**Kick-off: dual-shaft digital servo joint**

Builders of small walking robots, arms and pan-tilt heads want a joint that they can bolt into a chain. We will supply a dual-shaft digital servo complete with its two U-brackets, one fixed to the case and one turning. We make small drive components and plan 60,000 joints a year.

**Performance at 6.8 V**
- 270 degrees of travel
- 60 degrees in 0.14 s unloaded
- 1.67 N·m at stall
- Holds 1.5 kg at the turning bracket's bolting face for as long as the user wants
- A blocked arm must not burn out the motor

**Size and mass**
- Customers' frames are cut for the standard case: 40 × 20 × 40.5 mm without shaft ends and lead, with the output axis 10 mm from one end and central across the width.
- In line, the two bolting faces may be at most 72 mm apart.
- Width along the shaft is at most 68 mm over screw heads.
- The complete joint weighs at most 105 g.

**Interfaces**
- Output: standard 25-tooth servo spline, 5.8 mm over the teeth, with an M3 thread in the shaft's end, so that customers' own horns fit
- Each bolting face: four M3 holes on a 14 mm circle, at 45 degrees to the bracket's edges
- Supply: 4.8 to 6.8 V, about 20 W at peak
- Lead: 300 mm, with the usual three-contact plug at 2.54 mm pitch, good for 3 A
- Command: pulses of 500 to 2500 microseconds

**Environment**
Indoors, with workshop dust. It needn't survive water.

**Cost and production**
Factory cost should stay under 9 dollars for the complete joint. Our finest gear cutter is module 0.3. Assembly is by hand, and there is no time to select or shim parts.

**Design reasoning**

### What the arm asks of the motor

At a bolting face 29.7 mm from the axis, 1.5 kg asks 1.5 × 9.81 × 0.0297 = 0.437 N·m. Stall asks nearly four times that, so stall sizes the teeth and holding sizes the heat.

I take a 17 × 18 mm brushed motor: 21,800 rpm, and 9.1 mN·m at 3.27 A. A 19,800 rpm winding of 2.15 ohm would keep to the plug's 3.0 A by itself, but would leave no speed for gear drag. This one is 10% faster with the same copper, so it has 2.15 / 1.1² = 1.78 ohm. With 0.14 ohm in the lead and board it would draw 6.8 / 1.92 = 3.5 A at stall. The controller chops that to 3.27 A in the winding, and the plug carries 3.27² × 1.92 / 6.8 = 3.0 A, its limit. At (6.8 − 3.27 × 1.92) / 6.8 = 8% of full speed there would be nothing left to chop, and the plug would carry 3.27 A. So the controller also holds the winding's current times the share of time it is switched on to 3.0 A.

Assuming that worn teeth and pins pass 67%, torque needs a ratio of 1.67 / (0.0091 × 0.67) = 274. Speed allows no more than 305, and what lies between is for gear drag. Freshly greased, the train may pass 80%: 0.0091 × 276.5 × 0.8 = 2.0 N·m. The structure is sized for that.

### The motor stands beside the output

A motor in line with the output would leave the case's length free. But motor, output bearings and angle sensor stack to 18 + 17.4 + 4.9 = 40.3 mm, and there are 37.5 mm between the end walls. So the motor stands parallel to the output, 18.4 mm away, with the gears above both.

### 276.5 to 1 in a 20 mm case

The case is 17.6 mm wide inside. At module 0.5 the largest useful output gear has 33 teeth and measures 17.1 mm. Against a 10-tooth pinion it gives 3.3:1.

Three stages would leave 84:1 for two, or 9.2:1 each. Even with 8 teeth at module 0.3, that wheel would be 22 mm across. So there are four stages: 8:43 and 11:49 at module 0.3, 10:35 at 0.4 and 10:33 at 0.5.

The two middle stages both have 9.0 mm centres, so all the compound gears share two pins. The far pin lies only 1.35 mm from the motor's axis and can't pass the motor pinion. A moulded hood over that pinion carries it, and the second wheel is a hat that turns round the hood.

### Metals for the teeth

At 2.0 N·m the output mesh carries 2.0 / 0.00825 = 242 N over 4 mm of face. Its pinion is case-hardened 16MnCr5, as I estimate 1900 MPa on the flank. The other two steel pinions are 42CrMo4, cut from bar that is already hardened and tempered. The motor pinion is brass.

The wheels are 7075 aluminium. Steel would wear longer, but aluminium cuts faster, and the cost aim decides. The second and third are hard anodised. The third is the train's wear part. At 2.0 N·m I estimate 1100 MPa on its flank, where 7075 begins to yield at about 900 MPa, so it must become steel before release.

Topped pinion teeth press into matching sockets in the wheels, so torque doesn't rest on friction.

The output gear, shaft and spline are one metal injection moulding in 42CrMo4. One mould fixes the teeth, the spline and the sensor's pocket to each other. Tapping, hardening and grinding of the journals follow.

### Holding the shafts in plastic

The tooth force is 242 / cos 20° = 258 N. Two 6 × 10 × 3 mm ball bearings stand 14.4 mm apart with the gear midway, so each takes 129 N of it. A blocked arm also pulls sideways on the drive disc with 2.0 / 0.0297 / 2 = 34 N, which adds up to 34 × 23.2 / 14.4 = 55 N at the upper one. Plain bores in the case would be cheaper, but their wear would open the last mesh, whose play shows most at the arm.

The centre pin is 2 mm thick and spans 10.65 mm. That gives 258 × 10.65 / 4 = 687 N·mm, or about 875 MPa, and the third wheel's 92 N brings it to about 960 MPa. A bought hardened needle roller suits that, as it yields above 1700 MPa. Brass bushes spread its load into the plastic.

### Three mouldings, clamped by four screws

An aluminium middle section would shed heat better, but its bearing and bush seats would need machining. Glass-filled nylon, PA6-GF30, forms them in the mould, which the volume pays for. Walls are 1.2 mm and end walls 1.5 mm.

Eight small ribs in each bearing seat crush to take up moulding scatter, and the compound gears have 0.1 mm of end play at each thrust face. Nothing needs selecting or shimming. Four 2 × 33 mm screws pass from the gear cover into the rear cover.

### Reading the angle

A magnetic sensor wouldn't wear, but a 5 kilohm potentiometer costs less, and its 300 degree track covers the travel. It sits on the output axis under the lower bearing. An acetal coupler, flatted inside and out, fits one way only. One thin wall springs the shaft onto its flat, which removes play.

### The second shaft and the brackets

A shaft right through the case would have to pass the potentiometer and the board. Instead, a 6 mm stub on the rear cover carries an idler disc on an acetal bush. The bush floats 0.3 mm each way, for the scatter of the bent bracket's span.

Both brackets are 1.9 mm 5052 strip, 20 mm wide, made in progressive dies. At 135 degrees from in line, the inner corner of the long web has to pass the case's broad face. With the web's inside 24 mm from the axis it would strike. At 25.8 mm it would clear by 1.2 mm and nip the lead, whose cores are 1.4 mm thick. At 27.8 mm it clears by 2.6 mm, enough for the cores side by side.

The short bracket's web leaves 5.3 mm behind it for M3 heads or nuts. The drive and idler discs are 6061, tapped M3, so no nuts are needed behind them.

### Current, board and lead

At stall the winding makes 3.27² × 1.78 = 19 W. A shunt lets the controller measure the current. It chops it to 3.27 A at stall, and to as little as 3.0 A once the motor turns, for the plug's sake. After 2 s of stall it holds it to 1.0 A. Holding the payload needs at most 0.437 / (276.5 × 0.67) = 2.36 mN·m, or 2.36 / 9.1 × 3.27 = 0.85 A, so the limit doesn't disturb it.

The board is soldered straight to the motor's tabs. The potentiometer's three wires are folded, so that they can be soldered with the board outside the case. The lead has three 22 AWG cores and leaves through a grommet squeezed in the rear cover.

### Building it and opening it

1. Press the gears, bushes, bearings and coupler together.
2. Set the far pin, then screw the motor and potentiometer into the middle body.
3. Set the centre pin, then drop on gear 1, gear 2, the output gear and gear 3, with grease. Close the gear cover.
4. Fit the grommet and the wired board, solder the motor's tabs, close the rear cover and drive the case screws.
5. Push the drive disc on by hand, its dot at the shaft's notch. Fit the idler disc and both brackets.
6. In a jig, set the arm in line and at both ends, and let the controller store the three readings.

To open the case, take off both brackets and the drive disc first.

### Check against the brief

- **Travel, 270 degrees:** met without the lead, with (27.8 − 10) × sin 45° − 10 = 2.6 mm at both ends. There is no mechanical stop, and the web would meet the case 5.4 degrees further on. A lead core is 1.4 mm, so the cores fit that gap side by side. M3 heads or nuts inside the web take up to 0.5 mm of it. The lead's way round the turning bracket, and whether the cores stay side by side there, are to be tested.
- **Speed:** 60 / (21,800 × 6 / 276.5) = 0.127 s, so gear drag may take 9% of the speed. To be tested. At 19,800 rpm it would be 0.14 s with no margin, and four meshes always drag. A lower ratio would cost torque, and stall has only 1% to spare, so the faster winding makes the margin.
- **Stall torque:** 0.0091 × 276.5 × 0.67 = 1.69 N·m. This rests on the assumed efficiency and a cold winding. 50 K warmer, it has 2.13 ohm, draws 6.8 / 2.27 = 3.0 A and gives 1.55 N·m. To be tested; if 1.67 N·m is wanted warm, which the buyer must say, the motor must change.
- **Holding 1.5 kg:** the current is within the limit at the bolting face. At 1.0 A the joint gives 0.0091 × 1.0 / 3.27 × 276.5 × 0.67 = 0.52 N·m, so the weight's centre must lie less than 5 mm beyond that face. A limit of 0.9 A would leave less than 2 mm. The motor makes 0.85² × 1.78 = 1.3 W in a closed plastic case, so its temperature is to be tested.
- **Blocked arm:** limited to 1.0 A after 2 s, which still makes 1.0² × 1.78 = 1.8 W. The winding's temperature is to be tested.
- **Case:** met, 40 × 20 × 40.5 mm, axis 10 mm from the end. The bearing's boss stands a further 1.8 mm out around the output shaft.
- **Between bolting faces:** met, 66.9 mm.
- **Width over screw heads:** met, 60.9 mm.
- **Mass:** met by estimate, 93 g.
- **Spline, shaft thread, bolting faces, lead and plug:** met as drawn.
- **Supply:** 6.8 × 3.0 = 20 W, met, and 3.0 A, at stall and turning, with the current chopped. That leaves no reserve in the plug, so keeping to its 3 A isn't shown: the current must be set lower by the measuring error, still to be worked out. More than 1% lower would take the stall torque below 1.67 N·m, and the motor would have to change. The chopping and running at 4.8 V are to be tested.
- **Command pulses:** to be tested with the firmware.
- **Dust:** a lip under the gear cover, shielded bearings and the grommet keep it out. To be tested.
- **Volume:** the moulds and dies suit 60,000 a year. Machine time for the 420,000 cut gears is to be worked out.
- **Cost:** not costed. The potentiometer, aluminium wheels, moulded case and moulded output gear serve it. Parts and assembly must be added up against 9 dollars before release.

The main weakness is free play. The last mesh alone gives 0.045 / 8.25 rad = 0.3 degrees. With the other meshes and pins I estimate 1.1 degrees at the arm, and the spline adds a little. That is the price of moulded centres without shims. The brief sets no limit, so the buyer is to be asked for one.

design.py (build123d, millimetres) builds the pieces and their assembly, and ends with product, the parts list, where each made piece names the folder of its shop programs. Its other words: bodies: what moves as one, the first standing still; joins: how the copies of a body hold; joints: a tree, each at 0 in the pose drawn; couples: gears, screws, belts and cables; cables: drawn only; order: each copy with the way it comes from, and how far; show: about six seconds of the product at work; yearly: how many are made in a year; spec: the ratings, loads, sizes and flows of such a product; drives: what moves each axis; tools: tool points with their payload. Part 1 of 2:

FILE: design.py
"""Dual-shaft digital servo with its long and short U-bracket, 270 degree version.

Case pieces, gears and brackets are drawn in the servo's own frame: z along the output shaft toward the
gear cover, z = 0 at the seam under that cover, x along the case away from the lead.
"""
from math import acos, copysign, cos, isclose, pi, radians, sin, tan

from build123d import *


# ---- Case
CASE_L, CASE_W, AXIS_TO_END = 40, 20, 10
COVER_H, BODY_H, REAR_H = 12.6, 17.2, 10.7
CORNER_R, SEAM_BREAK = 1.2, 0.15
BEVEL_H, BEVEL_W = 1.3, 0.8  # round each cover's face: along the shaft, across it
WALL, END_WALL, DRAFT, NOOK_R, FLOOR_R = 1.2, 1.5, 0.6, 0.6, 0.4
CASE_MID = CASE_L / 2 - AXIS_TO_END
REAR_SEAM = -BODY_H
REAR_FACE = REAR_SEAM - REAR_H
CEILING = COVER_H - END_WALL
REAR_FLOOR = REAR_FACE + END_WALL
SCREW_INSET, NOTCH_R, NOTCH_DEPTH = 2.4, 2.1, 2.0
SCREW_DX, SCREW_DY = CASE_L / 2 - SCREW_INSET, CASE_W / 2 - SCREW_INSET
CASE_SCREWS = [(CASE_MID + i * SCREW_DX, j * SCREW_DY) for i in (-1, 1) for j in (-1, 1)]
COLUMN_R, CLEAR_2, PILOT_2, PILOT_3, MOUTH, CASE_PILOT_L = 2.0, 2.2, 1.6, 2.5, 0.3, 6  # screw columns, their holes and lead-ins
CHANNEL_D, CHANNEL_WAIST, CORE_DRAFT = 2.5, REAR_SEAM / 2, 0.5  # the case screws' ways are 2.3 at their narrowest
BOSS_D, BOSS_H, SHAFT_HOLE = 13.6, 1.8, 6.6
LABEL_L, LABEL_W, LABEL_R, LABEL_DEPTH = 30.5, 12.5, 1.0, 0.15
LIP_PLAY, LIP_W, LIP_H = 0.05, 0.85, 1.0  # lip that locates the gear cover
RIB_W = 0.7
POST_L, POST_W = 1.6, 1.4  # posts that locate the rear cover and that the board lies on
DECK_TOP = -1.2
DECK_UNDER = DECK_TOP - END_WALL

# ---- Gear train, 276.5 : 1; each stage is (module, pinion teeth, wheel teeth)
STAGES = [(0.3, 8, 43), (0.3, 11, 49), (0.4, 10, 35), (0.5, 10, 33)]  # no hob is finer than module 0.3
SHIFT, PRESSURE_ANGLE = 0.4, 20  # pinions are shifted out, wheels in
PINION_BACKLASH, OUTPUT_BACKLASH = 0.01, 0.035  # off each tooth
WHEEL_BACKLASH = {1: 0.035, 2: 0.06, 3: 0.06}  # hard anodising gives wheels 2 and 3 back 0.025
CENTRES = [m * (p + w) / 2 for m, p, w in STAGES]
CENTRE_PIN_X = CENTRES[3]
FAR_PIN_X = CENTRE_PIN_X + CENTRES[2]
MOTOR_X = CENTRE_PIN_X + CENTRES[0]
PIN_D, PIN_SEAT, CENTRE_PIN_L, FAR_PIN_L = 2, 2.01, 14.8, 9.8
GEAR_BORE = {1: 2.03, 2: 2.03, 3: 2.02}  # pressing on a wheel closes them by 0.006 at most; the third is closer, as its play shows most at the arm
FLOAT, SHAFT_FLOAT = 0.1, 0.2  # end play at each thrust face of the compound gears, and of the output shaft
WHEEL_Z = {1: (-0.9, 0.1), 2: (0.5, 1.9), 3: (6.8, 9.5), 4: (2.3, 6.3)}  # toothed rims; 4 is the output gear
PINION_Z = {0: (-1.9, 0.1), 1: (-0.95, 2.2), 2: (4.25, 9.7), 3: (2.3, 9.5)}  # 0 is the motor's
MOTOR_PINION_D = 3.15  # topped, so that its eight teeth don't run to a point
HAT_D, HAT_BORE, HAT_WEB = 9.4, 7.4, (4.3, 5.7)  # wheel 2 is a hat over the hood
STUB_Z = {1: (PINION_Z[1][0], WHEEL_Z[1][1]), 2: (PINION_Z[2][0], HAT_WEB[1]), 3: (WHEEL_Z[3][0], PINION_Z[3][1])}
STUB_D = {1: 3.7, 2: 4.5, 3: 5.7}  # topped teeth key each pinion in its wheel, which a shoulder and a thrust face shut in
STUB_PILOT = {1: 3.2, 2: 3.8, 3: 4.8}
STUB_TIGHT, LEAD_IN = 0.015, 0.15
BUSH_D, BUSH_L, BUSH_SEAT, PIN_BOSS_D = 4.04, 2.2, 4.0, 6.6  # as turned; a knurl raises the bushes by a further 0.1
LOWER_BUSH_Z = PINION_Z[1][0] - FLOAT - BUSH_L
UPPER_BUSH_Z = PINION_Z[3][1] + FLOAT
HOOD_D, HOOD_ROOF, FAR_PIN_Z = 6.6, 0.4, 1.7  # the hood carries the far pin over the motor pinion
HOOD_TOP = PINION_Z[2][0] - FLOAT
COVER_BOSS_Z = PINION_Z[2][1] + FLOAT
POCKET_TOP = UPPER_BUSH_Z + BUSH_L

# ---- Output shaft and its two MR106 bearings, one in the deck and one in the gear cover
BEARING_BORE, BEARING_D, BEARING_W, INNER_RING_D, OUTER_RING_BORE = 6, 10, 3, 7.0, 7.2
LOWER_BEARING_Z, UPPER_BEARING_Z = -4.4, 10.0
JOURNAL_D, SHOULDER_D, RELIEF_D, RELIEF_H = 5.99, 6.7, 9.0, 0.3
JOURNAL_ROOT = 0.1  # the grinding wheel's corner, which the bearing's chamfer clears
LOWER_SHOULDER, UPPER_SHOULDER = LOWER_BEARING_Z + BEARING_W, UPPER_BEARING_Z - SHAFT_FLOAT
SEAT_D, SEAT_BOSS_D, SEAT_UNDER = 10.1, 13, LOWER_BEARING_Z - RELIEF_H - WALL
CRUSH_RIBS, CRUSH_D, CRUSH_TIGHT = 8, 0.8, 0.1  # ribs that take up a moulded seat's scatter
RIM_BORE, WEB_T = 12, 2  # the output gear is cored out from below
OUTPUT_ROOT_R = 0.2  # its mould rounds the roots of the teeth, as the hob does on the other gears
GATE_FLAT = 8.3  # from the axis; it tops two teeth that the travel never brings into mesh, so the mould's gate lies inside the tip circle
SPLINE_TEETH, SPLINE_D, SPLINE_ROOT = 25, 5.8, 5.2
SPLINE_Z, SHAFT_END = 14.6, 18.0
M3, M3_CORE, M3_CLEAR, SHAFT_THREAD_L = 3, 2.5, 3.2, 6
COUPLER_D, COUPLER_FLAT, COUPLER_L, COUPLER_TIGHT = 4.0, 1.4, 3.0, 0.1  # a flat outside and one inside, so it fits one way only
COUPLER_Z = LOWER_BEARING_Z + 0.1
COUPLER_PLAY, COUPLER_GRIP = 0.1, 0.05  # its bore is clear once pressed in, but for a thin wall that springs the shaft onto the flat
COUPLER_BACK = 1.7  # that wall's outside, from the axis
INDEX_W, INDEX_DEPTH, INDEX_R = 0.6, 0.3, 4.5  # a notch in the shaft's end and a dot on the drive disc mark the tooth on the flats' side

# ---- Motor, potentiometer and board
MOTOR_D, MOTOR_L, MOTOR_FACE, MOTOR_SHAFT = 17, 18, -4.1, 1.2
MOTOR_KNURL_D, MOTOR_PINION_BORE = 1.28, 1.19  # the bore is a 3/64 inch drill's
MOTOR_PILOT, MOTOR_HOLE, MOTOR_SCREW_Y, MOTOR_TAB_Y = 4.15, 4.2, 5.5, 6.0
MOTOR_BOSS_D, TAB_W, TAB_T = 5, 1.45, 0.3
POT_D, POT_H, POT_EAR_T, POT_PILOT, POT_SHAFT, POT_FLAT = 12, 4.9, 1.0, 4.5, 2.4, 0.6
POT_FACE = SEAT_UNDER - 0.1
POT_BACK = POT_FACE - POT_H
POT_SCREWS = [(5.7, -5.7), (5.7, 5.7)]
POT_TAB_X, POT_TAB_L, WIRE_PITCH = -3.0, 2.5, 2.0
BOARD_TOP, BOARD_T, BOARD_GAP, LEDGE_GAP = -22.8, 1.0, 0.25, 0.2
BOARD_UNDER = BOARD_TOP - BOARD_T
LEAD_PAD_X, POT_PAD_X, POT_PAD_Y = -3.5, -0.5, -4.4
LOOP_R, LOOP_X = 2.5, 7.5  # the potentiometer's wires are folded, so that the board is soldered outside the case
PAD_L, PAD_W, PAD_T, PAD_X, PAD_SEAT = 4, 9, 2.5, 26.2, 0.9  # foam on a raised seat, squeezed by a third

# ---- Discs
DISC_D, DISC_T, DISC_PCD = 20, 2.3, 14  # the M3 threads are only this long, and the screws' tips stand out
DRIVE_FACE, DRIVE_HUB_D, DRIVE_HUB_END = 19.35, 9, 14.7
SOCKET_PILOT, UNDERCUT_D, UNDERCUT_W = 5.3, 6.0, 0.5  # the spline's socket is drilled, undercut and broached
SOCKET_PLAY = 0.03  # the broach is this much over the 25T spline, so that the anodised disc pushes on by hand
LONG_SPAN = 52.5
IDLER_FACE = DRIVE_FACE - LONG_SPAN
IDLER_HUB_D, IDLER_BORE, IDLER_RECESS_D = 10, 7.8, 9.3
IDLER_STUB_D, IDLER_PLAY, IDLER_TIGHT, IDLER_FLANGE_T = 6, 0.3, 0.1, 0.8  # the press takes 0.1 of the play
IDLER_FLOAT = 0.3  # each way, for the scatter of the long bracket's span
IDLER_RECESS, IDLER_HUB_END = IDLER_FACE + IDLER_FLOAT + IDLER_FLANGE_T, REAR_FACE - 0.4
DISC_HOLES = [(DISC_PCD / 2 * cos(k * pi / 2), DISC_PCD / 2 * sin(k * pi / 2)) for k in range(4)]

# ---- Brackets
SHEET_T, STRIP_W = 1.9, 20
BEND_R = SHEET_T  # 5052 takes no tighter bend
LONG_WEB, SHORT_WEB = -29.7, 37.2  # outer faces; the long one leaves room for the lead's cores at both ends of the travel
LEG_HOLE, WEB_BORE = 8, 6.0
DIAGONAL = DISC_PCD / 2 * cos(radians(45))
WEB_PATTERN = [(i * DIAGONAL, j * DIAGONAL) for i in (-1, 1) for j in (-1, 1)]  # across the strip, along it
SPARE_HOLES = [(-DIAGONAL, -DIAGONAL), (-DIAGONAL, DIAGONAL)]
SHORT_LEG_X, SQUARE_LEG_END, SQUARE_LEG_R = 20, 10.2, 1.0
ROUND_LEG_HOLES = [(SHORT_LEG_X + x, y) for x, y in DISC_HOLES]
ROUND_LEG_SCREWS = [p for p in ROUND_LEG_HOLES if p[0] > SHORT_LEG_X - 1]  # gear 3 lies behind the fourth hole
SQUARE_LEG_SCREWS = [(SHORT_LEG_X + i * SCREW_DY, j * SCREW_DY) for i in (-1, 1) for j in (-1, 1)]

# ---- Lead
GROMMET_W, GROMMET_T, GROMMET_L, GROMMET_RIM = 6.8, 4.0, 7.2, 0.8
NECK_W, NECK_T, SLOT_T = 6.0, 3.8, 3.4  # the case squeezes the neck by 0.4 onto the lead, which fills the grommet's slot
WIRE_D, POT_WIRE_D, PLUG_PITCH = 1.4, 0.8, 2.54  # cores of 22 and 30 AWG
PLUG_L, PLUG_W, PLUG_T = 14, 7.9, 2.7
LEAD_Z = REAR_SEAM - SLOT_T / 2
LEAD_RUN = [((-26, 7.6, 9.4), [-1, -0.4, -0.1], 25), ((-37, 6.9, 7.8), [-1, 0, -0.12], 30), ((-48, 4.6, 7.0), [-1, -0.25, 0], 25)]  # place, heading, twist
COIL_AT, COIL_R, COIL_PITCH, COIL_QUARTERS, COIL_ENTRY_Z = (-73, -12), 13.5, 2.6, 9, 6.5  # the rest of its 300 mm

# ---- Screws: diameter, length, head diameter, head height
DISC_SCREW, CENTRE_SCREW, MOTOR_SCREW = (M3, 5, 5.2, 2.3), (M3, 6, 5.2, 2.3), (1.6, 5, 3.2, 1.3)
CASE_SCREW, BRACKET_SCREW, POT_SCREW, IDLER_SCREW = (2, 33, 3.8, 1.6), (2, 6, 3.8, 1.6), (2, 5, 3.8, 1.6), (3, 8, 5.6, 2.4)

# ---- Pose and travel
LIFT, TRAVEL = 36, 270
LEAD_CLEAR = 25  # below this angle its web pushes the lead aside
BASE, UP = (Align.CENTER, Align.CENTER, Align.MIN), (0, 0, 1)


# ---------------------------------------------------------------- sketches
def level(z):
    return Plane.XY.offset(z)


def polar(r, angle):
    return r * cos(angle), r * sin(angle)


def tip_d(module, teeth, shift):
    return module * (teeth + 2 + 2 * shift)


def tooth_flank(module, teeth, shift, r0, r1, thinner, count=5):
    """(radius, angle from the tooth's middle) along an involute flank."""
    alpha, pitch_r = radians(PRESSURE_ANGLE), module * teeth / 2
    base_r = pitch_r * cos(alpha)
    half = (module * (pi / 2 + 2 * shift * tan(alpha)) - thinner) / (2 * pitch_r) + tan(alpha) - alpha
    radii = [r0 + (r1 - r0) * k / (count - 1) for k in range(count)]
    rolls = [acos(min(base_r / r, 1)) for r in radii]
    return [(r, half - tan(a) + a) for r, a in zip(radii, rolls)]


def tooth_gaps(module, teeth, shift, backlash, root_fillet=0):
    """The gaps between involute teeth, the first tooth on +x."""
    root_r, rim_r, middle = module * (teeth / 2 - 1.25 + shift), tip_d(module, teeth, shift) / 2 + 0.1 * module, pi / teeth
    start_r = max(root_r, module * teeth / 2 * cos(radians(PRESSURE_ANGLE)))
    flank = tooth_flank(module, teeth, shift, start_r, rim_r, backlash)
    left, right = [polar(r, a) for r, a in flank], [polar(r, 2 * middle - a) for r, a in flank]
    feet = polar(root_r, flank[0][1]), polar(root_r, 2 * middle - flank[0][1])
    with BuildSketch() as gap:
        with BuildLine():
            Spline(left)
            Spline(right)
            Polyline(left[-1], polar(rim_r + module, middle), right[-1])
            ThreePointArc(feet[0], polar(root_r, middle), feet[1])
            if start_r > root_r:
                Line(feet[0], left[0])
                Line(feet[1], right[0])
        make_face()
        if root_fillet:
            fillet(gap.vertices().sort_by_distance((0, 0, 0))[:2], root_fillet)
    return Sketch([place * gap.face() for place in PolarLocations(0, teeth).local_locations])


def stub_socket(n):
    """The section of the broach that cuts wheel n for the topped teeth of its pinion."""
    module, teeth, _ = STAGES[n]
    flank = tooth_flank(module, teeth, SHIFT, STUB_PILOT[n] / 2 - 0.05, (STUB_D[n] - STUB_TIGHT) / 2, PINION_BACKLASH + STUB_TIGHT, 3)
    tooth = [*((r, -a) for r, a in flank), (flank[-1][0], 0), *flank[::-1]]
    return [polar(r, 2 * pi * k / teeth + a) for k in range(teeth) for r, a in tooth]


def spline_points(play=0.0):
    """The serration, the first tooth on +x; play is added to both diameters."""
    crest, root, step = (SPLINE_D + play) / 2, (SPLINE_ROOT + play) / 2, 2 * pi / SPLINE_TEETH
    return [polar(r, (k + part) * step) for k in range(SPLINE_TEETH) for r, part in ((root, -0.4), (crest, -0.1), (crest, 0.1), (root, 0.4))]


def case_outline():
    with BuildSketch() as outline:
        with Locations((CASE_MID, 0)):
            RectangleRounded(CASE_L, CASE_W, CORNER_R)
    return outline.sketch


def corners(r, reach):
    """The case's four corners, each rounded by r about its screw and running reach past it."""
    with BuildSketch() as blocks:
        with Locations((CASE_MID, 0)):
            with GridLocations(2 * SCREW_DX + reach - r, 2 * SCREW_DY + reach - r, 2, 2):
                Rectangle(reach + r, reach + r)
        fillet([v for v in blocks.vertices() if abs(v.X - CASE_MID) < SCREW_DX and abs(v.Y) < SCREW_DY], r)
    return blocks.sketch


def room(inset=0.0):
    """What lies inside the walls and the screw columns."""
    columns, half_l, half_w = corners(COLUMN_R + inset, SCREW_INSET), CASE_L / 2 - WALL - inset, CASE_W / 2 - WALL - inset
    with BuildSketch() as inside:
        with Locations((CASE_MID, 0)):
            Rectangle(2 * half_l, 2 * half_w)
        add(columns, mode=Mode.SUBTRACT)
        fillet([v for v in inside.vertices() if isclose(abs(v.X - CASE_MID), half_l) or isclose(abs(v.Y), half_w)], max(NOOK_R - inset, 0.2))
    return inside.sketch


def hollow(z0, z1):
    """The room from its mouth at z0 to its floor at z1, drafted, with the floor's edge rounded."""
    with BuildPart() as cavity:
        extrude(level(z0) * room(), z1 - z0)
        draft(cavity.faces().filter_by(Plane.XY, reverse=True), level(z0), DRAFT if z1 > z0 else -DRAFT)
        fillet(cavity.edges().group_by(Axis.Z)[-1 if z1 > z0 else 0], FLOOR_R)
    return cavity.part


def lugs(places, r, web):
    """Screw bosses, each joined to the nearest wall by a web of that width."""
    with BuildSketch() as bosses:
        for x, y in places:
            turn, reach = (0, CASE_L - AXIS_TO_END - x) if abs(y) < 1 else (90 if y > 0 else -90, CASE_W / 2 - abs(y))
            with Locations(Location((x, y), turn)):
                Circle(r)
                Rectangle(reach - WALL / 2, web, align=(Align.MIN, Align.CENTER))
    return bosses.sketch


def posts(into_wall):
    """Four pads, each in the nook between a long wall and a screw column."""
    x = SCREW_DX - COLUMN_R - LIP_PLAY - (POST_L - into_wall) / 2
    y = CASE_W / 2 - WALL - LIP_PLAY - (POST_W - into_wall) / 2
    with BuildSketch() as pads:
        with Locations((CASE_MID, 0)):
            with GridLocations(2 * x, 2 * y, 2, 2):
                RectangleRounded(POST_L + into_wall, POST_W + into_wall, NOOK_R - into_wall)
    return pads.sketch


def circles(places, d):
    with BuildSketch() as rounds:
        with Locations(*places):
            Circle(d / 2)
    return rounds.sketch


def half_section(points):
    """A turned piece's section from (diameter, z) points."""
    with BuildSketch(Plane.XZ) as section:
        with BuildLine():
            Polyline([(d / 2, z) for d, z in points], close=True)
        make_face()
    return section.sketch


def flatted(d, flat, back=None):
    """A round with a flat, which faces +x and lies that far from the axis; back places a second one across from it."""
    with BuildSketch() as section:
        Circle(d / 2)
        with Locations((flat, 0)):
            Rectangle(d, d, align=(Align.MIN, Align.CENTER), mode=Mode.SUBTRACT)
        if back:
            with Locations((-back, 0)):
                Rectangle(d, d, align=(Align.MAX, Align.CENTER), mode=Mode.SUBTRACT)
    return section.sketch


def bearing_seat():
    with BuildSketch() as seat:
        Circle(SEAT_D / 2)
        with PolarLocations((BEARING_D - CRUSH_TIGHT + CRUSH_D) / 2, CRUSH_RIBS, 180 / CRUSH_RIBS):
            Circle(CRUSH_D / 2, mode=Mode.SUBTRACT)
    return seat.sketch


def pilots(places, z, depth):
    """Holes for the 2 mm thread-forming screws, from a lead-in at z, drafted about their middle; a negative depth runs down."""
    throat, taper = z + copysign(MOUTH, depth), abs(depth) * tan(radians(CORE_DRAFT))
    section = half_section([(0, z), (PILOT_2 + 2 * MOUTH, z), (PILOT_2 + taper, throat), (PILOT_2 - taper, z + depth), (0, z + depth)])
    with BuildPart() as hole:
        revolve(section, Axis.Z)
    return [Pos(*place) * hole.part for place in places]


AXIS, CENTRE_PIN, FAR_PIN, MOTOR = [(0, 0)], [(CENTRE_PIN_X, 0)], [(FAR_PIN_X, 0)], [(MOTOR_X, 0)]
MOTOR_SCREWS = [(MOTOR_X, -MOTOR_SCREW_Y), (MOTOR_X, MOTOR_SCREW_Y)]


# ---------------------------------------------------------------- case
def gear_cover_outside():
    """The gear cover as one solid, before it is hollowed."""
    with BuildPart() as cover:
        extrude(case_outline(), COVER_H, taper=DRAFT)
        chamfer(cover.edges().group_by(Axis.Z)[-1], BEVEL_W, BEVEL_H, reference=cover.faces().sort_by(Axis.Z)[-1])
        chamfer(cover.edges().group_by(Axis.Z)[0], SEAM_BREAK)
        extrude(level(COVER_H) * circles(AXIS, BOSS_D), BOSS_H, taper=2)
        fillet(cover.edges().group_by(Axis.Z)[-1], 0.4)
        extrude(level(COVER_H - NOTCH_DEPTH) * corners(NOTCH_R, 2 * SCREW_INSET), NOTCH_DEPTH, taper=-2, mode=Mode.SUBTRACT)
    return cover.part


def make_gear_cover():
    bearing_top = UPPER_BEARING_Z + BEARING_W
    with BuildPart() as cover:
        add(gear_cover_outside())
        add(hollow(0, CEILING), mode=Mode.SUBTRACT)
        # Backing under the screw notches
        extrude(level(COVER_H - NOTCH_DEPTH - WALL) * corners(NOTCH_R + WALL, SCREW_INSET - WALL / 2), NOTCH_DEPTH + WALL - END_WALL)
        extrude(level(COVER_H - NOTCH_DEPTH) * corners(NOTCH_R, 2 * SCREW_INSET), NOTCH_DEPTH, taper=-2, mode=Mode.SUBTRACT)
        extrude(circles(CASE_SCREWS, CHANNEL_D), COVER_H, taper=CORE_DRAFT, mode=Mode.SUBTRACT)
        # Bearing seat and pin bosses on a rib
        extrude(level(CEILING) * circles(AXIS, SEAT_BOSS_D), UPPER_BEARING_Z - CEILING, taper=2)
        extrude(level(CEILING) * circles(CENTRE_PIN, PIN_BOSS_D), COVER_BOSS_Z - CEILING, taper=2)
        extrude(level(CEILING) * circles(FAR_PIN, PIN_D + 2.8), COVER_BOSS_Z - CEILING, taper=2)
        with BuildSketch(level(CEILING)):
            Rectangle(FAR_PIN_X, 1.0, align=(Align.MIN, Align.CENTER))
        extrude(amount=-0.8, taper=2)
        extrude(level(UPPER_BEARING_Z) * bearing_seat(), BEARING_W, mode=Mode.SUBTRACT)
        extrude(level(UPPER_BEARING_Z) * circles(AXIS, BEARING_D + 0.6), 0.4, taper=45, mode=Mode.SUBTRACT)
        extrude(level(bearing_top) * circles(AXIS, RELIEF_D), RELIEF_H, mode=Mode.SUBTRACT)
        extrude(level(bearing_top) * circles(AXIS, SHAFT_HOLE), BOSS_H, mode=Mode.SUBTRACT)
        extrude(level(UPPER_BUSH_Z) * circles(CENTRE_PIN, BUSH_SEAT), BUSH_L, mode=Mode.SUBTRACT)
        extrude(level(COVER_BOSS_Z) * circles(FAR_PIN, PIN_SEAT), POCKET_TOP - COVER_BOSS_Z, mode=Mode.SUBTRACT)
        for place, d in ((CENTRE_PIN, BUSH_SEAT), (FAR_PIN, PIN_SEAT)):
            extrude(level(COVER_BOSS_Z) * circles(place, d + 0.6), 0.35, taper=45, mode=Mode.SUBTRACT)
        # Bosses for the short bracket's round leg
        extrude(level(CEILING) * lugs(ROUND_LEG_SCREWS, COLUMN_R, COLUMN_R), -4.1, taper=1)
        add(pilots(ROUND_LEG_SCREWS, COVER_H, -4.7), mode=Mode.SUBTRACT)
    return cover.part


def label_field():
    """The shallow field for the label, in the broad face."""
    with BuildPart() as field:
        with BuildSketch(Plane.XZ.offset(-(CASE_W - BODY_H * tan(radians(DRAFT))) / 2 + LABEL_DEPTH)):
            with Locations((CASE_MID, -BODY_H / 2)):
                RectangleRounded(LABEL_L, LABEL_W, LABEL_R)
        extrude(amount=-1)
    return field.part


def middle_body_outside():
    """The middle body as one solid, before it is hollowed."""
    with BuildPart() as body:
        extrude(level(REAR_SEAM) * case_outline(), BODY_H, taper=DRAFT)
        chamfer(body.edges().group_by(Axis.Z)[0], SEAM_BREAK)
    return body.part


def make_middle_body():
    wheel_room = tip_d(STAGES[0][0], STAGES[0][2], -SHIFT) + 0.4
    with BuildPart() as body:
        add(middle_body_outside())
        add(label_field(), mode=Mode.SUBTRACT)
        # Gear deck inside its lip
        extrude(room(LIP_PLAY), LIP_H)
        chamfer(body.edges().group_by(Axis.Z)[-1], 0.2)
        extrude(level(DECK_TOP) * room(LIP_PLAY + LIP_W), LIP_H - DECK_TOP, mode=Mode.SUBTRACT)
        add(hollow(REAR_SEAM, DECK_UNDER), mode=Mode.SUBTRACT)
        # Ribs that run on as posts into the rear cover
        extrude(level(REAR_SEAM) * posts(0.4), DECK_UNDER - REAR_SEAM, taper=-DRAFT)
        extrude(level(REAR_SEAM) * posts(0), BOARD_TOP - REAR_SEAM, taper=DRAFT)
        # Motor seat and cradle
        with BuildSketch(level(DECK_UNDER)):
            with Locations(*MOTOR):
                RectangleRounded(MOTOR_HOLE + 2 * WALL, 2 * (MOTOR_SCREW_Y + COLUMN_R), COLUMN_R)
            with Locations(*CENTRE_PIN):
                Circle(PIN_BOSS_D / 2)
        extrude(amount=MOTOR_FACE - DECK_UNDER)
        with BuildSketch(level(DECK_UNDER)):
            with Locations(*MOTOR):
                Circle(MOTOR_D / 2 + 1.2)
                with Locations((-5, 0)):
                    Rectangle(1.2, CASE_W - 1.5 * WALL)
                with Locations((-4.4, 0)):
                    Rectangle(CASE_L, CASE_L, align=(Align.MIN, Align.CENTER), mode=Mode.SUBTRACT)
                Circle(MOTOR_D / 2 + 0.05, mode=Mode.SUBTRACT)
        extrude(amount=-7, taper=DRAFT)
        # Hood over the motor pinion, cut back for wheel 1
        extrude(level(DECK_TOP) * circles(FAR_PIN, HOOD_D), HOOD_TOP - DECK_TOP, taper=1)
        extrude(level(DECK_TOP) * circles(CENTRE_PIN, wheel_room), HOOD_TOP - DECK_TOP, taper=-DRAFT, mode=Mode.SUBTRACT)
        extrude(level(MOTOR_FACE) * circles(MOTOR, MOTOR_HOLE), HOOD_ROOF - MOTOR_FACE, taper=DRAFT, mode=Mode.SUBTRACT)
        extrude(level(MOTOR_FACE) * circles(MOTOR, MOTOR_HOLE + 0.6), 0.35, taper=45, mode=Mode.SUBTRACT)
        extrude(level(FAR_PIN_Z) * circles(FAR_PIN, PIN_SEAT), HOOD_TOP, mode=Mode.SUBTRACT)
        extrude(level(HOOD_TOP) * circles(FAR_PIN, PIN_D + 0.3), -0.2, taper=45, mode=Mode.SUBTRACT)
        extrude(level(MOTOR_FACE) * circles(MOTOR_SCREWS, 1.8), DECK_TOP - MOTOR_FACE, mode=Mode.SUBTRACT)
        extrude(level(LOWER_BUSH_Z) * circles(CENTRE_PIN, BUSH_SEAT), BUSH_L, mode=Mode.SUBTRACT)
        extrude(level(DECK_TOP) * circles(CENTRE_PIN, BUSH_SEAT + 0.6), -0.35, taper=45, mode=Mode.SUBTRACT)
        # The lower bearing's seat, in the plane of the deck and tied to the pin's boss; its floor centres the potentiometer
        extrude(level(DECK_UNDER) * circles(AXIS, SEAT_BOSS_D), SEAT_UNDER - DECK_UNDER, taper=2)
        with BuildSketch(level(DECK_UNDER)):
            Rectangle(CENTRE_PIN_X - BUSH_SEAT / 2 - 0.5, BUSH_SEAT, align=(Align.MIN, Align.CENTER))
        extrude(amount=MOTOR_FACE - DECK_UNDER)
        extrude(level(DECK_UNDER) * lugs(POT_SCREWS, COLUMN_R, RIB_W), POT_BACK + POT_EAR_T - DECK_UNDER, taper=DRAFT)
        add(pilots(POT_SCREWS, POT_BACK + POT_EAR_T, 5), mode=Mode.SUBTRACT)
        extrude(level(LOWER_BEARING_Z) * bearing_seat(), DECK_TOP - LOWER_BEARING_Z, mode=Mode.SUBTRACT)
        extrude(level(DECK_TOP) * circles(AXIS, BEARING_D + 0.6), -0.4, taper=45, mode=Mode.SUBTRACT)
        extrude(level(LOWER_BEARING_Z) * circles(AXIS, RELIEF_D), -RELIEF_H, mode=Mode.SUBTRACT)
        extrude(level(SEAT_UNDER) * circles(AXIS, POT_PILOT + 0.05), WALL, mode=Mode.SUBTRACT)
        extrude(level(SEAT_UNDER) * circles(AXIS, POT_PILOT + 0.65), 0.35, taper=45, mode=Mode.SUBTRACT)
        # The case screws' ways, drafted from both seams
        for z in (0, REAR_SEAM):
            extrude(level(z) * circles(CASE_SCREWS, CHANNEL_D), CHANNEL_WAIST - z, taper=CORE_DRAFT, mode=Mode.SUBTRACT)
        extrude(circles(CASE_SCREWS, CHANNEL_D + MOUTH), -MOUTH, taper=30, mode=Mode.SUBTRACT)
    return body.part


def rear_cover_outside():
    """The rear cover with its idler stub as one solid, before it is hollowed."""
    with BuildPart() as cover:
        extrude(level(REAR_SEAM) * case_outline(), -REAR_H, taper=DRAFT)
        chamfer(cover.edges().group_by(Axis.Z)[0], BEVEL_W, BEVEL_H, reference=cover.faces().sort_by(Axis.Z)[0])
        chamfer(cover.edges().group_by(Axis.Z)[-1], SEAM_BREAK)
        extrude(level(REAR_FACE) * circles(AXIS, IDLER_STUB_D), IDLER_FACE - REAR_FACE)
        chamfer(cover.edges().group_by(Axis.Z)[0], 0.3)
    return cover.part


def grommet_notch():
    with BuildPart() as notch:
        with BuildSketch(level(REAR_SEAM)):
            with Locations((WALL / 2 - AXIS_TO_END, 0)):
                Rectangle(3 * WALL, NECK_W + 0.1)
        extrude(amount=-SLOT_T, taper=1)
    return notch.part


def make_rear_cover():
    with BuildPart() as cover:
        add(rear_cover_outside())
        add(hollow(REAR_SEAM, REAR_FLOOR), mode=Mode.SUBTRACT)
        # The pad's seat, ledges behind the board, screw bosses and the stub's root
        with BuildSketch(level(REAR_FLOOR)):
            with Locations((PAD_X + WALL / 2, 0)):
                Rectangle(PAD_L + WALL + 0.4, PAD_W + 0.4)
        extrude(amount=PAD_SEAT, taper=2)
        extrude(level(REAR_FLOOR) * posts(0.4), BOARD_UNDER - LEDGE_GAP - REAR_FLOOR, taper=1)
        extrude(level(REAR_FLOOR) * lugs(SQUARE_LEG_SCREWS[:2], COLUMN_R, COLUMN_R), 3.5, taper=1)
        extrude(level(REAR_FLOOR) * circles(AXIS, IDLER_STUB_D - 0.6), 1.0, taper=2)
        # The far columns take a case screw from one end and a bracket screw from the other
        add(pilots(SQUARE_LEG_SCREWS, REAR_FACE, REAR_H - CASE_PILOT_L + 0.5), mode=Mode.SUBTRACT)
        add(pilots(CASE_SCREWS, REAR_SEAM, -CASE_PILOT_L), mode=Mode.SUBTRACT)
        extrude(level(IDLER_FACE) * circles(AXIS, PILOT_3), REAR_H, mode=Mode.SUBTRACT)
        add(grommet_notch(), mode=Mode.SUBTRACT)
    return cover.part


def make_grommet():
    """About the lead's axis, x = 0 at the case's end face."""
    with BuildPart() as grommet:
        with BuildSketch(Plane.YZ):
            RectangleRounded(GROMMET_W, GROMMET_T, 1.0)
        extrude(amount=-GROMMET_L, taper=3)
        fillet(grommet.edges().group_by(Axis.X)[0], 0.5)
        for x in (-GROMMET_RIM, WALL + 0.1):
            with BuildSketch(Plane.YZ.offset(x)):
                RectangleRounded(NECK_W + 2, SLOT_T + 1.4, 0.6)
            extrude(amount=GROMMET_RIM)
        with BuildSketch(Plane.YZ):
            RectangleRounded(NECK_W, NECK_T, 0.4)
        extrude(amount=WALL + 0.1)
        with BuildSketch(Plane.YZ):
            SlotOverall(3 * WIRE_D, WIRE_D)
        extrude(amount=GROMMET_L, both=True, mode=Mode.SUBTRACT)
    return grommet.part


# ---------------------------------------------------------------- gears, all
def pinion_blank(n):
    """(diameter, z) round the turned section of pinion n."""
    module, teeth, _ = STAGES[n]
    (z0, z1), tip = PINION_Z[n], tip_d(module, teeth, SHIFT)
    if n == 0:
        return [(MOTOR_PINION_BORE, z0), (MOTOR_PINION_D, z0), (MOTOR_PINION_D, z1 - LEAD_IN), (MOTOR_PINION_D - 2 * LEAD_IN, z1), (MOTOR_PINION_BORE, z1)]
    stub, (s0, s1), bore = STUB_D[n], STUB_Z[n], GEAR_BORE[n]
    if s0 == z0:
        return [(bore, z0), (stub - 2 * LEAD_IN, z0), (stub, z0 + LEAD_IN), (stub, s1), (tip, s1), (tip, z1), (bore, z1)]
    return [(bore, z0), (tip, z0), (tip, s0), (stub, s0), (stub, z1 - LEAD_IN), (stub - 2 * LEAD_IN, z1), (bore, z1)]


def pinion(n):
    module, teeth, _ = STAGES[n]
    with BuildPart() as gear:
        revolve(half_section(pinion_blank(n)), Axis.Z)
        extrude(level(PINION_Z[n][0]) * tooth_gaps(module, teeth, SHIFT, PINION_BACKLASH), PINION_Z[n][1] - PINION_Z[n][0], dir=UP, mode=Mode.SUBTRACT)
    return gear.part


def wheel(n):
    module, _, teeth = STAGES[n - 1]
    z0, z1 = WHEEL_Z[n]
    with BuildPart() as gear:
        extrude(level(z0) * circles(AXIS, tip_d(module, teeth, -SHIFT)), z1 - z0)
        if n == 2:
            extrude(level(z1) * circles(AXIS, HAT_D), HAT_WEB[1] - z1)
            extrude(level(z0) * circles(AXIS, HAT_BORE), HAT_WEB[0] - z0, mode=Mode.SUBTRACT)
        with BuildSketch(level(z0)):
            Circle(STUB_PILOT[n] / 2)
            Polygon(*stub_socket(n), align=None)
        extrude(amount=STUB_Z[n][1] - z0, mode=Mode.SUBTRACT)
        extrude(level(z0) * tooth_gaps(module, teeth, -SHIFT, WHEEL_BACKLASH[n]), z1 - z0, dir=UP, mode=Mode.SUBTRACT)
    return gear.part


def make_motor_pinion():
    return pinion(0)


def make_pinion_1():
    return pinion(1)


def make_pinion_2():
    return pinion(2)


def make_pinion_3():
    return pinion(3)


def make_wheel_1():
    return wheel(1)


def make_wheel_2():
    return wheel(2)


def make_wheel_3():
    return wheel(3)


def output_gear_section(stock=0.0):
    """(diameter, z) round the output gear, with stock on both journals and their shoulders."""
    module, _, teeth = STAGES[3]
    (z0, z1), tip, journal, r = WHEEL_Z[4], tip_d(module, teeth, -SHIFT), JOURNAL_D + 2 * stock, JOURNAL_ROOT
    low, high, journal_end = LOWER_SHOULDER - stock, UPPER_SHOULDER + stock, UPPER_BEARING_Z + BEARING_W
    return [(M3_CORE, LOWER_BEARING_Z), (JOURNAL_D - 0.6, LOWER_BEARING_Z), (journal, LOWER_BEARING_Z + 0.3 + stock), (journal, low - r), (journal + 2 * r, low),
            (SHOULDER_D, low), (SHOULDER_D, z1 - WEB_T - 0.3), (SHOULDER_D + 0.6, z1 - WEB_T), (RIM_BORE - 0.6, z1 - WEB_T), (RIM_BORE, z0), (tip, z0), (tip, z1),
            (SHOULDER_D + 0.6, z1), (SHOULDER_D, z1 + 0.3), (SHOULDER_D, high), (journal + 2 * r, high), (journal, high + r), (journal, journal_end),
            (SPLINE_D + 0.02, journal_end + 0.3), (SPLINE_D + 0.02, SHAFT_END - 0.4), (SPLINE_ROOT - 0.2, SHAFT_END), (M3_CORE, SHAFT_END)]


def output_gear_moulding(stock=0.0):
    """Teeth, spline, index notch and the coupler's pocket come from one mould, and so keep their places to each other."""
    (module, _, teeth), (z0, z1) = STAGES[3], WHEEL_Z[4]
    with BuildPart() as gear:
        revolve(half_section(output_gear_section(stock)), Axis.Z)
        extrude(level(z0) * tooth_gaps(module, teeth, -SHIFT, OUTPUT_BACKLASH, OUTPUT_ROOT_R), z1 - z0, dir=UP, mode=Mode.SUBTRACT)
        with BuildSketch(level(z0)):
            with Locations((-GATE_FLAT, 0)):
                Rectangle(module, RIM_BORE, align=(Align.MAX, Align.CENTER))
        extrude(amount=z1 - z0, mode=Mode.SUBTRACT)
        with BuildSketch(level(SPLINE_Z)):
            Circle(SPLINE_D)
            Polygon(*spline_points(), align=None, mode=Mode.SUBTRACT)
        extrude(amount=SHAFT_END - SPLINE_Z, mode=Mode.SUBTRACT)
        with BuildSketch(level(SHAFT_END)):
            Rectangle(SPLINE_D, INDEX_W, align=(Align.MIN, Align.CENTER))
        extrude(amount=-INDEX_DEPTH, mode=Mode.SUBTRACT)
        extrude(level(LOWER_BEARING_Z) * flatted(COUPLER_D, COUPLER_FLAT), COUPLER_Z + COUPLER_L - LOWER_BEARING_Z, mode=Mode.SUBTRACT)
        chamfer(gear.faces().sort_by(Axis.Z)[0].inner_wires()[0].edges(), LEAD_IN)
    return gear.part


def make_output_gear():  # steel, as only metal injection moulding forms so fine a spline here
    with BuildPart() as gear:
        add(output_gear_moulding())
        extrude(level(SHAFT_END) * circles(AXIS, M3), -SHAFT_THREAD_L, mode=Mode.SUBTRACT)
    return gear.part


def make_pin_bush():
    c = 0.2
    with BuildPart() as bush:
        revolve(half_section([(PIN_SEAT, 0), (BUSH_D, 0), (BUSH_D, BUSH_L - c), (BUSH_D - 2 * c, BUSH_L), (PIN_SEAT, BUSH_L)]), Axis.Z)
    return bush.part


def make_coupler():
    """Pressing it in closes its bore by COUPLER_TIGHT. The wall across from the flat stands free of the pocket, and is the spring."""
    with BuildPart() as coupler:
        extrude(level(COUPLER_Z) * flatted(COUPLER_D + COUPLER_TIGHT, COUPLER_FLAT + COUPLER_TIGHT / 2, COUPLER_BACK), COUPLER_L)
        chamfer(coupler.edges().group_by(Axis.Z)[-1], 0.2)
        extrude(level(COUPLER_Z) * flatted(POT_SHAFT + COUPLER_TIGHT + COUPLER_PLAY, POT_FLAT + COUPLER_TIGHT / 2, POT_SHAFT / 2 - COUPLER_GRIP),
                COUPLER_L, mode=Mode.SUBTRACT)
        chamfer(coupler.faces().sort_by(Axis.Z)[0].inner_wires()[0].edges(), LEAD_IN)
    return coupler.part


# ---------------------------------------------------------------- discs and brackets
def make_drive_disc():
    under, c = DRIVE_FACE - DISC_T, 0.2
    with BuildPart() as disc:
        revolve(half_section([(SOCKET_PILOT + 0.6, DRIVE_HUB_END), (DRIVE_HUB_D - 2 * c, DRIVE_HUB_END), (DRIVE_HUB_D, DRIVE_HUB_END + c), (DRIVE_HUB_D, under),
                              (DISC_D - 2 * c, under), (DISC_D, under + c), (DISC_D, DRIVE_FACE - c), (DISC_D - 2 * c, DRIVE_FACE),
                              (M3_CLEAR, DRIVE_FACE), (M3_CLEAR, SHAFT_END), (UNDERCUT_D, SHAFT_END), (UNDERCUT_D, SHAFT_END - UNDERCUT_W),
                              (SOCKET_PILOT, SHAFT_END - UNDERCUT_W), (SOCKET_PILOT, DRIVE_HUB_END + 0.3)]), Axis.Z)
        with BuildSketch(level(DRIVE_HUB_END)):
            Polygon(*spline_points(SOCKET_PLAY), align=None)
        extrude(amount=SHAFT_END - DRIVE_HUB_END, mode=Mode.SUBTRACT)
        extrude(level(under) * circles(DISC_HOLES, M3), DISC_T, mode=Mode.SUBTRACT)
        extrude(level(DRIVE_FACE) * circles([(INDEX_R, 0)], INDEX_W), -INDEX_DEPTH, mode=Mode.SUBTRACT)  # under the bracket
    return disc.part


def make_idler_disc():
    under, hub_end, recess, c = IDLER_FACE + DISC_T, IDLER_HUB_END, IDLER_RECESS, 0.2
    with BuildPart() as disc:
        revolve(half_section([(IDLER_BORE, hub_end), (IDLER_HUB_D - 2 * c, hub_end), (IDLER_HUB_D, hub_end - c), (IDLER_HUB_D, under),
                              (DISC_D - 2 * c, under), (DISC_D, under - c), (DISC_D, IDLER_FACE + c), (DISC_D - 2 * c, IDLER_FACE),
                              (IDLER_RECESS_D, IDLER_FACE), (IDLER_RECESS_D, recess), (IDLER_BORE + 2 * c, recess), (IDLER_BORE, recess + c)]), Axis.Z)
        extrude(level(IDLER_FACE) * circles(DISC_HOLES, M3), DISC_T, mode=Mode.SUBTRACT)
    return disc.part


def make_idler_bush():  # its flange is shut in between the disc and the washer
    z0, z1, bore, body = IDLER_FACE + IDLER_FLOAT, REAR_FACE - IDLER_FLOAT, IDLER_STUB_D + IDLER_PLAY, IDLER_BORE + IDLER_TIGHT
    with BuildPart() as bush:
        revolve(half_section([(bore, z0), (IDLER_RECESS_D - 0.2, z0), (IDLER_RECESS_D - 0.2, IDLER_RECESS), (body, IDLER_RECESS),
                              (body, z1 - 0.3), (body - 0.3, z1), (bore, z1)]), Axis.Z)
    return bush.part


def u_strip(web, leg_end, z0, z1):
    """Strip bent to a U: the web's outer face at x = web, the legs' inner faces at z0 and z1."""
    way = 1 if leg_end > web else -1
    with BuildPart() as strip:
        with BuildSketch(Plane.XZ):
            with Locations((web + way * CASE_L, (z0 + z1) / 2)):
                RectangleRounded(2 * CASE_L, z1 - z0 + 2 * SHEET_T, BEND_R + SHEET_T)
                RectangleRounded(2 * (CASE_L - SHEET_T), z1 - z0, BEND_R, mode=Mode.SUBTRACT)
            with Locations(((web + leg_end) / 2, (z0 + z1) / 2)):
                Rectangle(abs(leg_end - web), 2 * CASE_L, mode=Mode.INTERSECT)
        extrude(amount=STRIP_W / 2, both=True)
    return strip.part


def round_end(x, way):
    """What is cut off a leg to round it about x."""
    with BuildSketch() as scrap:
        with Locations((x, 0)):
            with Locations((way * STRIP_W / 2, 0)):
                Rectangle(STRIP_W, 2 * STRIP_W)
            Circle(STRIP_W / 2, mode=Mode.SUBTRACT)
    return scrap.sketch


def make_long_bracket():
    with BuildPart() as bracket:
        add(u_strip(LONG_WEB, STRIP_W / 2 + 1, IDLER_FACE, DRIVE_FACE))
        for z in (IDLER_FACE - SHEET_T, DRIVE_FACE):
            for cut in (round_end(0, 1), circles(AXIS, LEG_HOLE), circles(DISC_HOLES, M3_CLEAR)):
                extrude(level(z) * cut, SHEET_T, dir=UP, mode=Mode.SUBTRACT)
        extrude(level(IDLER_FACE) * circles(SPARE_HOLES, M3_CLEAR), -SHEET_T, mode=Mode.SUBTRACT)
        with BuildSketch(Plane.YZ.offset(LONG_WEB)):
            with Locations((0, (IDLER_FACE + DRIVE_FACE) / 2)):
                Circle(WEB_BORE / 2)
                with Locations(*WEB_PATTERN):
                    Circle(M3_CLEAR / 2)
        extrude(amount=SHEET_T, mode=Mode.SUBTRACT)
    return bracket.part


def make_short_bracket():
    with BuildPart() as bracket:
        add(u_strip(SHORT_WEB, SHORT_LEG_X - STRIP_W / 2 - 1, REAR_FACE, COVER_H))
        for cut in (round_end(SHORT_LEG_X, -1), circles([(SHORT_LEG_X, 0)], LEG_HOLE), circles(ROUND_LEG_HOLES, CLEAR_2)):
            extrude(level(COVER_H) * cut, SHEET_T, dir=UP, mode=Mode.SUBTRACT)
        with BuildSketch(level(REAR_FACE)):
            with Locations((SQUARE_LEG_END, 0)):
                Rectangle(STRIP_W, 2 * STRIP_W)
                RectangleRounded(2 * STRIP_W, STRIP_W, SQUARE_LEG_R, align=(Align.MIN, Align.CENTER), mode=Mode.SUBTRACT)
            with Locations((SHORT_LEG_X, 0)):
                Circle(LEG_HOLE / 2)
            with Locations(*SQUARE_LEG_SCREWS):
                Circle(CLEAR_2 / 2)
        extrude(amount=-SHEET_T, mode=Mode.SUBTRACT)
        with BuildSketch(Plane.YZ.offset(SHORT_WEB)):
            with Locations((0, (REAR_FACE + COVER_H) / 2)):
                Circle(WEB_BORE / 2)
                with Locations(*WEB_PATTERN):
                    Circle(M3_CLEAR / 2)
        extrude(amount=-SHEET_T, mode=Mode.SUBTRACT)
    return bracket.part


# ---------------------------------------------------------------- electrics, all
MOTOR_TABS = [(MOTOR_X, -MOTOR_TAB_Y), (MOTOR_X, MOTOR_TAB_Y)]
LEAD_PADS = [(LEAD_PAD_X, k * WIRE_PITCH) for k in (1, 0, -1)]  # ground, supply, signal
POT_PADS = [(POT_PAD_X, POT_PAD_Y + k * WIRE_PITCH) for k in (1, 0, -1)]  # ground, wiper, 3.3 V
TAB_HOLE, LEAD_HOLE, WIRE_HOLE = TAB_W + 0.3, 1.05, 0.8
BOSS_HOLE = MOTOR_BOSS_D + 1  # the motor's rear boss stands in it, clear of all copper


def board_outline():
    inside, notches = room(BOARD_GAP), lugs(SQUARE_LEG_SCREWS[:2], COLUMN_R + BOARD_GAP, 2 * (COLUMN_R + BOARD_GAP))
    with BuildSketch() as outline:
        add(inside)
        add(notches, mode=Mode.SUBTRACT)
        with Locations(*MOTOR):
            Circle(BOSS_HOLE / 2, mode=Mode.SUBTRACT)
    return outline.sketch


def make_control_board():
    with BuildPart() as board:
        extrude(board_outline(), BOARD_T)
        extrude(circles(MOTOR_TABS, TAB_HOLE), BOARD_T, mode=Mode.SUBTRACT)
        extrude(circles(LEAD_PADS, LEAD_HOLE), BOARD_T, mode=Mode.SUBTRACT)
        extrude(circles(POT_PADS, WIRE_HOLE), BOARD_T, mode=Mode.SUBTRACT)
    return board.part

def make_board_pad():
    with BuildPart() as pad:
        with BuildSketch():
            RectangleRounded(PAD_L, PAD_W, 1)
        extrude(amount=PAD_T)
    return pad.part


def make_motor():
    """Can, end cap and tabs; z = 0 at its mounting face."""
    with BuildPart() as motor:
        extrude(circles(AXIS, MOTOR_D), -MOTOR_L)
        fillet(motor.edges().group_by(Axis.Z)[-1], 0.6)
        extrude(circles(AXIS, MOTOR_PILOT), 1.2)
        chamfer(motor.edges().group_by(Axis.Z)[-1], 0.2)
        extrude(level(-MOTOR_L) * circles(AXIS, MOTOR_BOSS_D), -1)
        with BuildSketch(level(-MOTOR_L)):
            with GridLocations(0, 2 * MOTOR_TAB_Y, 1, 2):
                Rectangle(TAB_W, TAB_T)
        extrude(amount=BOARD_UNDER - 0.8 - MOTOR_FACE + MOTOR_L)
        extrude(level(1.2) * circles(AXIS, MOTOR_SHAFT + 0.04), -MOTOR_L - 1.2, mode=Mode.SUBTRACT)
        extrude(level(-3.5) * circles(AXIS, 11.4), -11, mode=Mode.SUBTRACT)
        extrude(circles([(0, -MOTOR_SCREW_Y), (0, MOTOR_SCREW_Y)], 1.6), -3, mode=Mode.SUBTRACT)
    return motor.part


def make_motor_rotor():
    """Three-pole armature and shaft, knurled for the pinion."""
    with BuildPart() as rotor:
        with BuildSketch(level(-3.6)):
            Circle(5.5)
            with PolarLocations(4.8, 3):
                Rectangle(3.6, 1.4, mode=Mode.SUBTRACT)
        extrude(amount=-10.8)
        extrude(level(0.1 - MOTOR_L) * circles(AXIS, MOTOR_SHAFT), PINION_Z[0][1] - MOTOR_FACE + MOTOR_L - 0.1)
        chamfer(rotor.edges().group_by(Axis.Z)[-1], 0.15)
        with BuildSketch(level(PINION_Z[0][0] - MOTOR_FACE)):
            with PolarLocations(MOTOR_KNURL_D / 2 - 0.1, 8):
                Circle(0.1)
        extrude(amount=PINION_Z[0][1] - PINION_Z[0][0] - 0.3)
    return rotor.part


def make_potentiometer():
    with BuildPart() as pot:
        extrude(level(POT_BACK) * circles(AXIS, POT_D), POT_H)
        extrude(level(POT_FACE) * circles(AXIS, POT_PILOT), WALL)
        with BuildSketch(level(POT_BACK)):
            for ear in POT_SCREWS:
                SlotCenterPoint((ear[0] / 2, ear[1] / 2), ear, 3.8)
            with Locations(*POT_SCREWS):
                Circle(CLEAR_2 / 2, mode=Mode.SUBTRACT)
        extrude(amount=POT_EAR_T)
        with BuildSketch(level(POT_BACK)):
            with Locations((POT_TAB_X, 0)):
                with GridLocations(0, WIRE_PITCH, 1, 3):
                    Rectangle(0.3, 1.0)
        extrude(amount=-POT_TAB_L)
        extrude(level(POT_BACK + 1) * circles(AXIS, POT_SHAFT + 0.05), 8, mode=Mode.SUBTRACT)
        extrude(level(POT_BACK + 1) * circles(AXIS, POT_D - 2), 2, mode=Mode.SUBTRACT)
    return pot.part


def make_potentiometer_shaft():
    """With its wiper disc, and one flat for the coupler; the flat faces +x when the wiper stands in the middle of its track."""
    with BuildPart() as shaft:
        extrude(level(POT_BACK + 1.05) * circles(AXIS, POT_D - 2.4), 1.9)
        extrude(level(POT_BACK + 1.05) * circles(AXIS, POT_SHAFT), COUPLER_Z - 0.3 - POT_BACK - 1.05)
        extrude(level(COUPLER_Z - 0.3) * flatted(POT_SHAFT, POT_FLAT), COUPLER_L)
        chamfer(shaft.edges().group_by(Axis.Z)[-1], 0.3)
    return shaft.part


def make_plug():
    """Three-way servo plug, 2.54 pitch; the lead enters at x = 0, and two bevels key it."""
    with BuildPart() as plug:
        Box(PLUG_L, PLUG_W, PLUG_T, align=(Align.MIN, Align.CENTER, Align.MIN))
        chamfer(plug.edges().filter_by(Axis.X).group_by(Axis.Z)[0], 0.6)
        for x, size, depth in ((PLUG_L, 1.0, -6), (0, 1.7, 2)):
            with BuildSketch(Plane.YZ.offset(x)):
                with Locations((0, PLUG_T / 2)):
                    with GridLocations(PLUG_PITCH, 0, 3, 1):
                        Rectangle(size, size)
            extrude(amount=depth, mode=Mode.SUBTRACT)
        with BuildSketch(level(PLUG_T)):
            with Locations((PLUG_L / 2 + 1, 0)):
                with GridLocations(0, PLUG_PITCH, 1, 3):
                    Rectangle(5, 1.5)
        extrude(amount=-0.4, mode=Mode.SUBTRACT)
    return plug.part


# ---------------------------------------------------------------- standard parts
def pan_screw(d, length, head_d, head_h):
    """Cross-recessed pan head, with a flat, chamfered end."""
    point = 0.12 * d
    with BuildPart() as screw:
        with BuildSketch(Plane.XZ):
            with BuildLine():
                Polyline((0, head_h), (0, -length), (d / 2 - point, -length), (d / 2, point - length), (d / 2, 0), (head_d / 2, 0), (head_d / 2, 0.42 * head_h))
                TangentArc((head_d / 2, 0.42 * head_h), (0.3 * head_d, 0.94 * head_h), tangent=(0, 1))
                SagittaArc((0.3 * head_d, 0.94 * head_h), (0, head_h), -0.015 * head_h)
            make_face()
        revolve(axis=Axis.Z)
        for plane in (Plane.XZ, Plane.YZ):
            with BuildSketch(plane):
                with Locations((0, head_h)):
                    Trapezoid(0.62 * head_d, 0.7 * head_h, 52, rotation=180, align=(Align.CENTER, Align.MIN))
            extrude(amount=0.065 * head_d, both=True, mode=Mode.SUBTRACT)
    return screw.part


def make_disc_screw():
    return pan_screw(*DISC_SCREW)


def make_centre_screw():
    return pan_screw(*CENTRE_SCREW)


def make_motor_screw():
    return pan_screw(*MOTOR_SCREW)


def make_idler_screw():
    return pan_screw(*IDLER_SCREW)


def make_case_screw():
    return pan_screw(*CASE_SCREW)


def make_bracket_screw():
    return pan_screw(*BRACKET_SCREW)


def make_potentiometer_screw():
    return pan_screw(*POT_SCREW)


def ring(bore, d, width):
    with BuildPart() as part:
        with BuildSketch():
            Circle(d / 2)
            Circle(bore / 2, mode=Mode.SUBTRACT)
        extrude(amount=width)
    return part.part


def make_idler_washer():
    return ring(3.2, 7, 0.5)


def make_bearing_inner_ring():
    with BuildPart() as inner:
        add(ring(BEARING_BORE, INNER_RING_D, BEARING_W))
        chamfer(inner.edges().filter_by(GeomType.CIRCLE).sort_by(SortBy.RADIUS)[:2], 0.15)
    return inner.part


def make_bearing_outer_ring():
    with BuildPart() as outer:
        add(ring(OUTER_RING_BORE, BEARING_D, BEARING_W))
        chamfer(outer.edges().filter_by(GeomType.CIRCLE).sort_by(SortBy.RADIUS)[-2:], 0.15)
    return outer.part


def needle(length):
    with BuildPart() as pin:
        Cylinder(PIN_D / 2, length, align=BASE)
        chamfer(pin.edges().filter_by(GeomType.CIRCLE), 0.2)
    return pin.part


def make_centre_pin():
    return needle(CENTRE_PIN_L)


def make_far_pin():
    return needle(FAR_PIN_L)


# ---------------------------------------------------------------- places
SERVO = Location((0, (COVER_H + REAR_FACE) / 2, CASE_W / 2), (90, 0, 0))


def at(x=0.0, y=0.0, z=0.0, turn=0.0, flip=False):
    return SERVO * Location((x, y, z), (0, 0, turn)) * Location((0, 0, 0), (180 * flip, 0, 0))


def spot(x, y, z):
    return [round(v, 3) for v in at(x, y, z).position]


def meshed(angle, stage, toward):
    """The angle of a stage's pinion when its wheel stands at angle; toward: from the wheel to the pinion."""
    _, pinion_teeth, wheel_teeth = STAGES[stage]
    return (toward + 180 + (180 - wheel_teeth * (angle - toward)) / pinion_teeth) % (360 / pinion_teeth)


TURN_3 = meshed(-LIFT, 3, 0)
TURN_2 = meshed(TURN_3, 2, 0)
TURN_1 = meshed(TURN_2, 1, 180)
TURN_0 = meshed(TURN_1, 0, 0)
ARM = at(turn=-LIFT)
PLUG = Location((COIL_AT[0] - COIL_R - COIL_PITCH * COIL_QUARTERS / 4, COIL_AT[1] - 16, 0), (0, 0, -90))

if __name__ == "__main__":
    disc_screw, bracket_screw, case_screw = make_disc_screw(), make_bracket_screw(), make_case_screw()
    motor_screw, pot_screw, pin_bush = make_motor_screw(), make_potentiometer_screw(), make_pin_bush()
    inner_ring, outer_ring = make_bearing_inner_ring(), make_bearing_outer_ring()
    flipped = Rot(180, 0, 0)
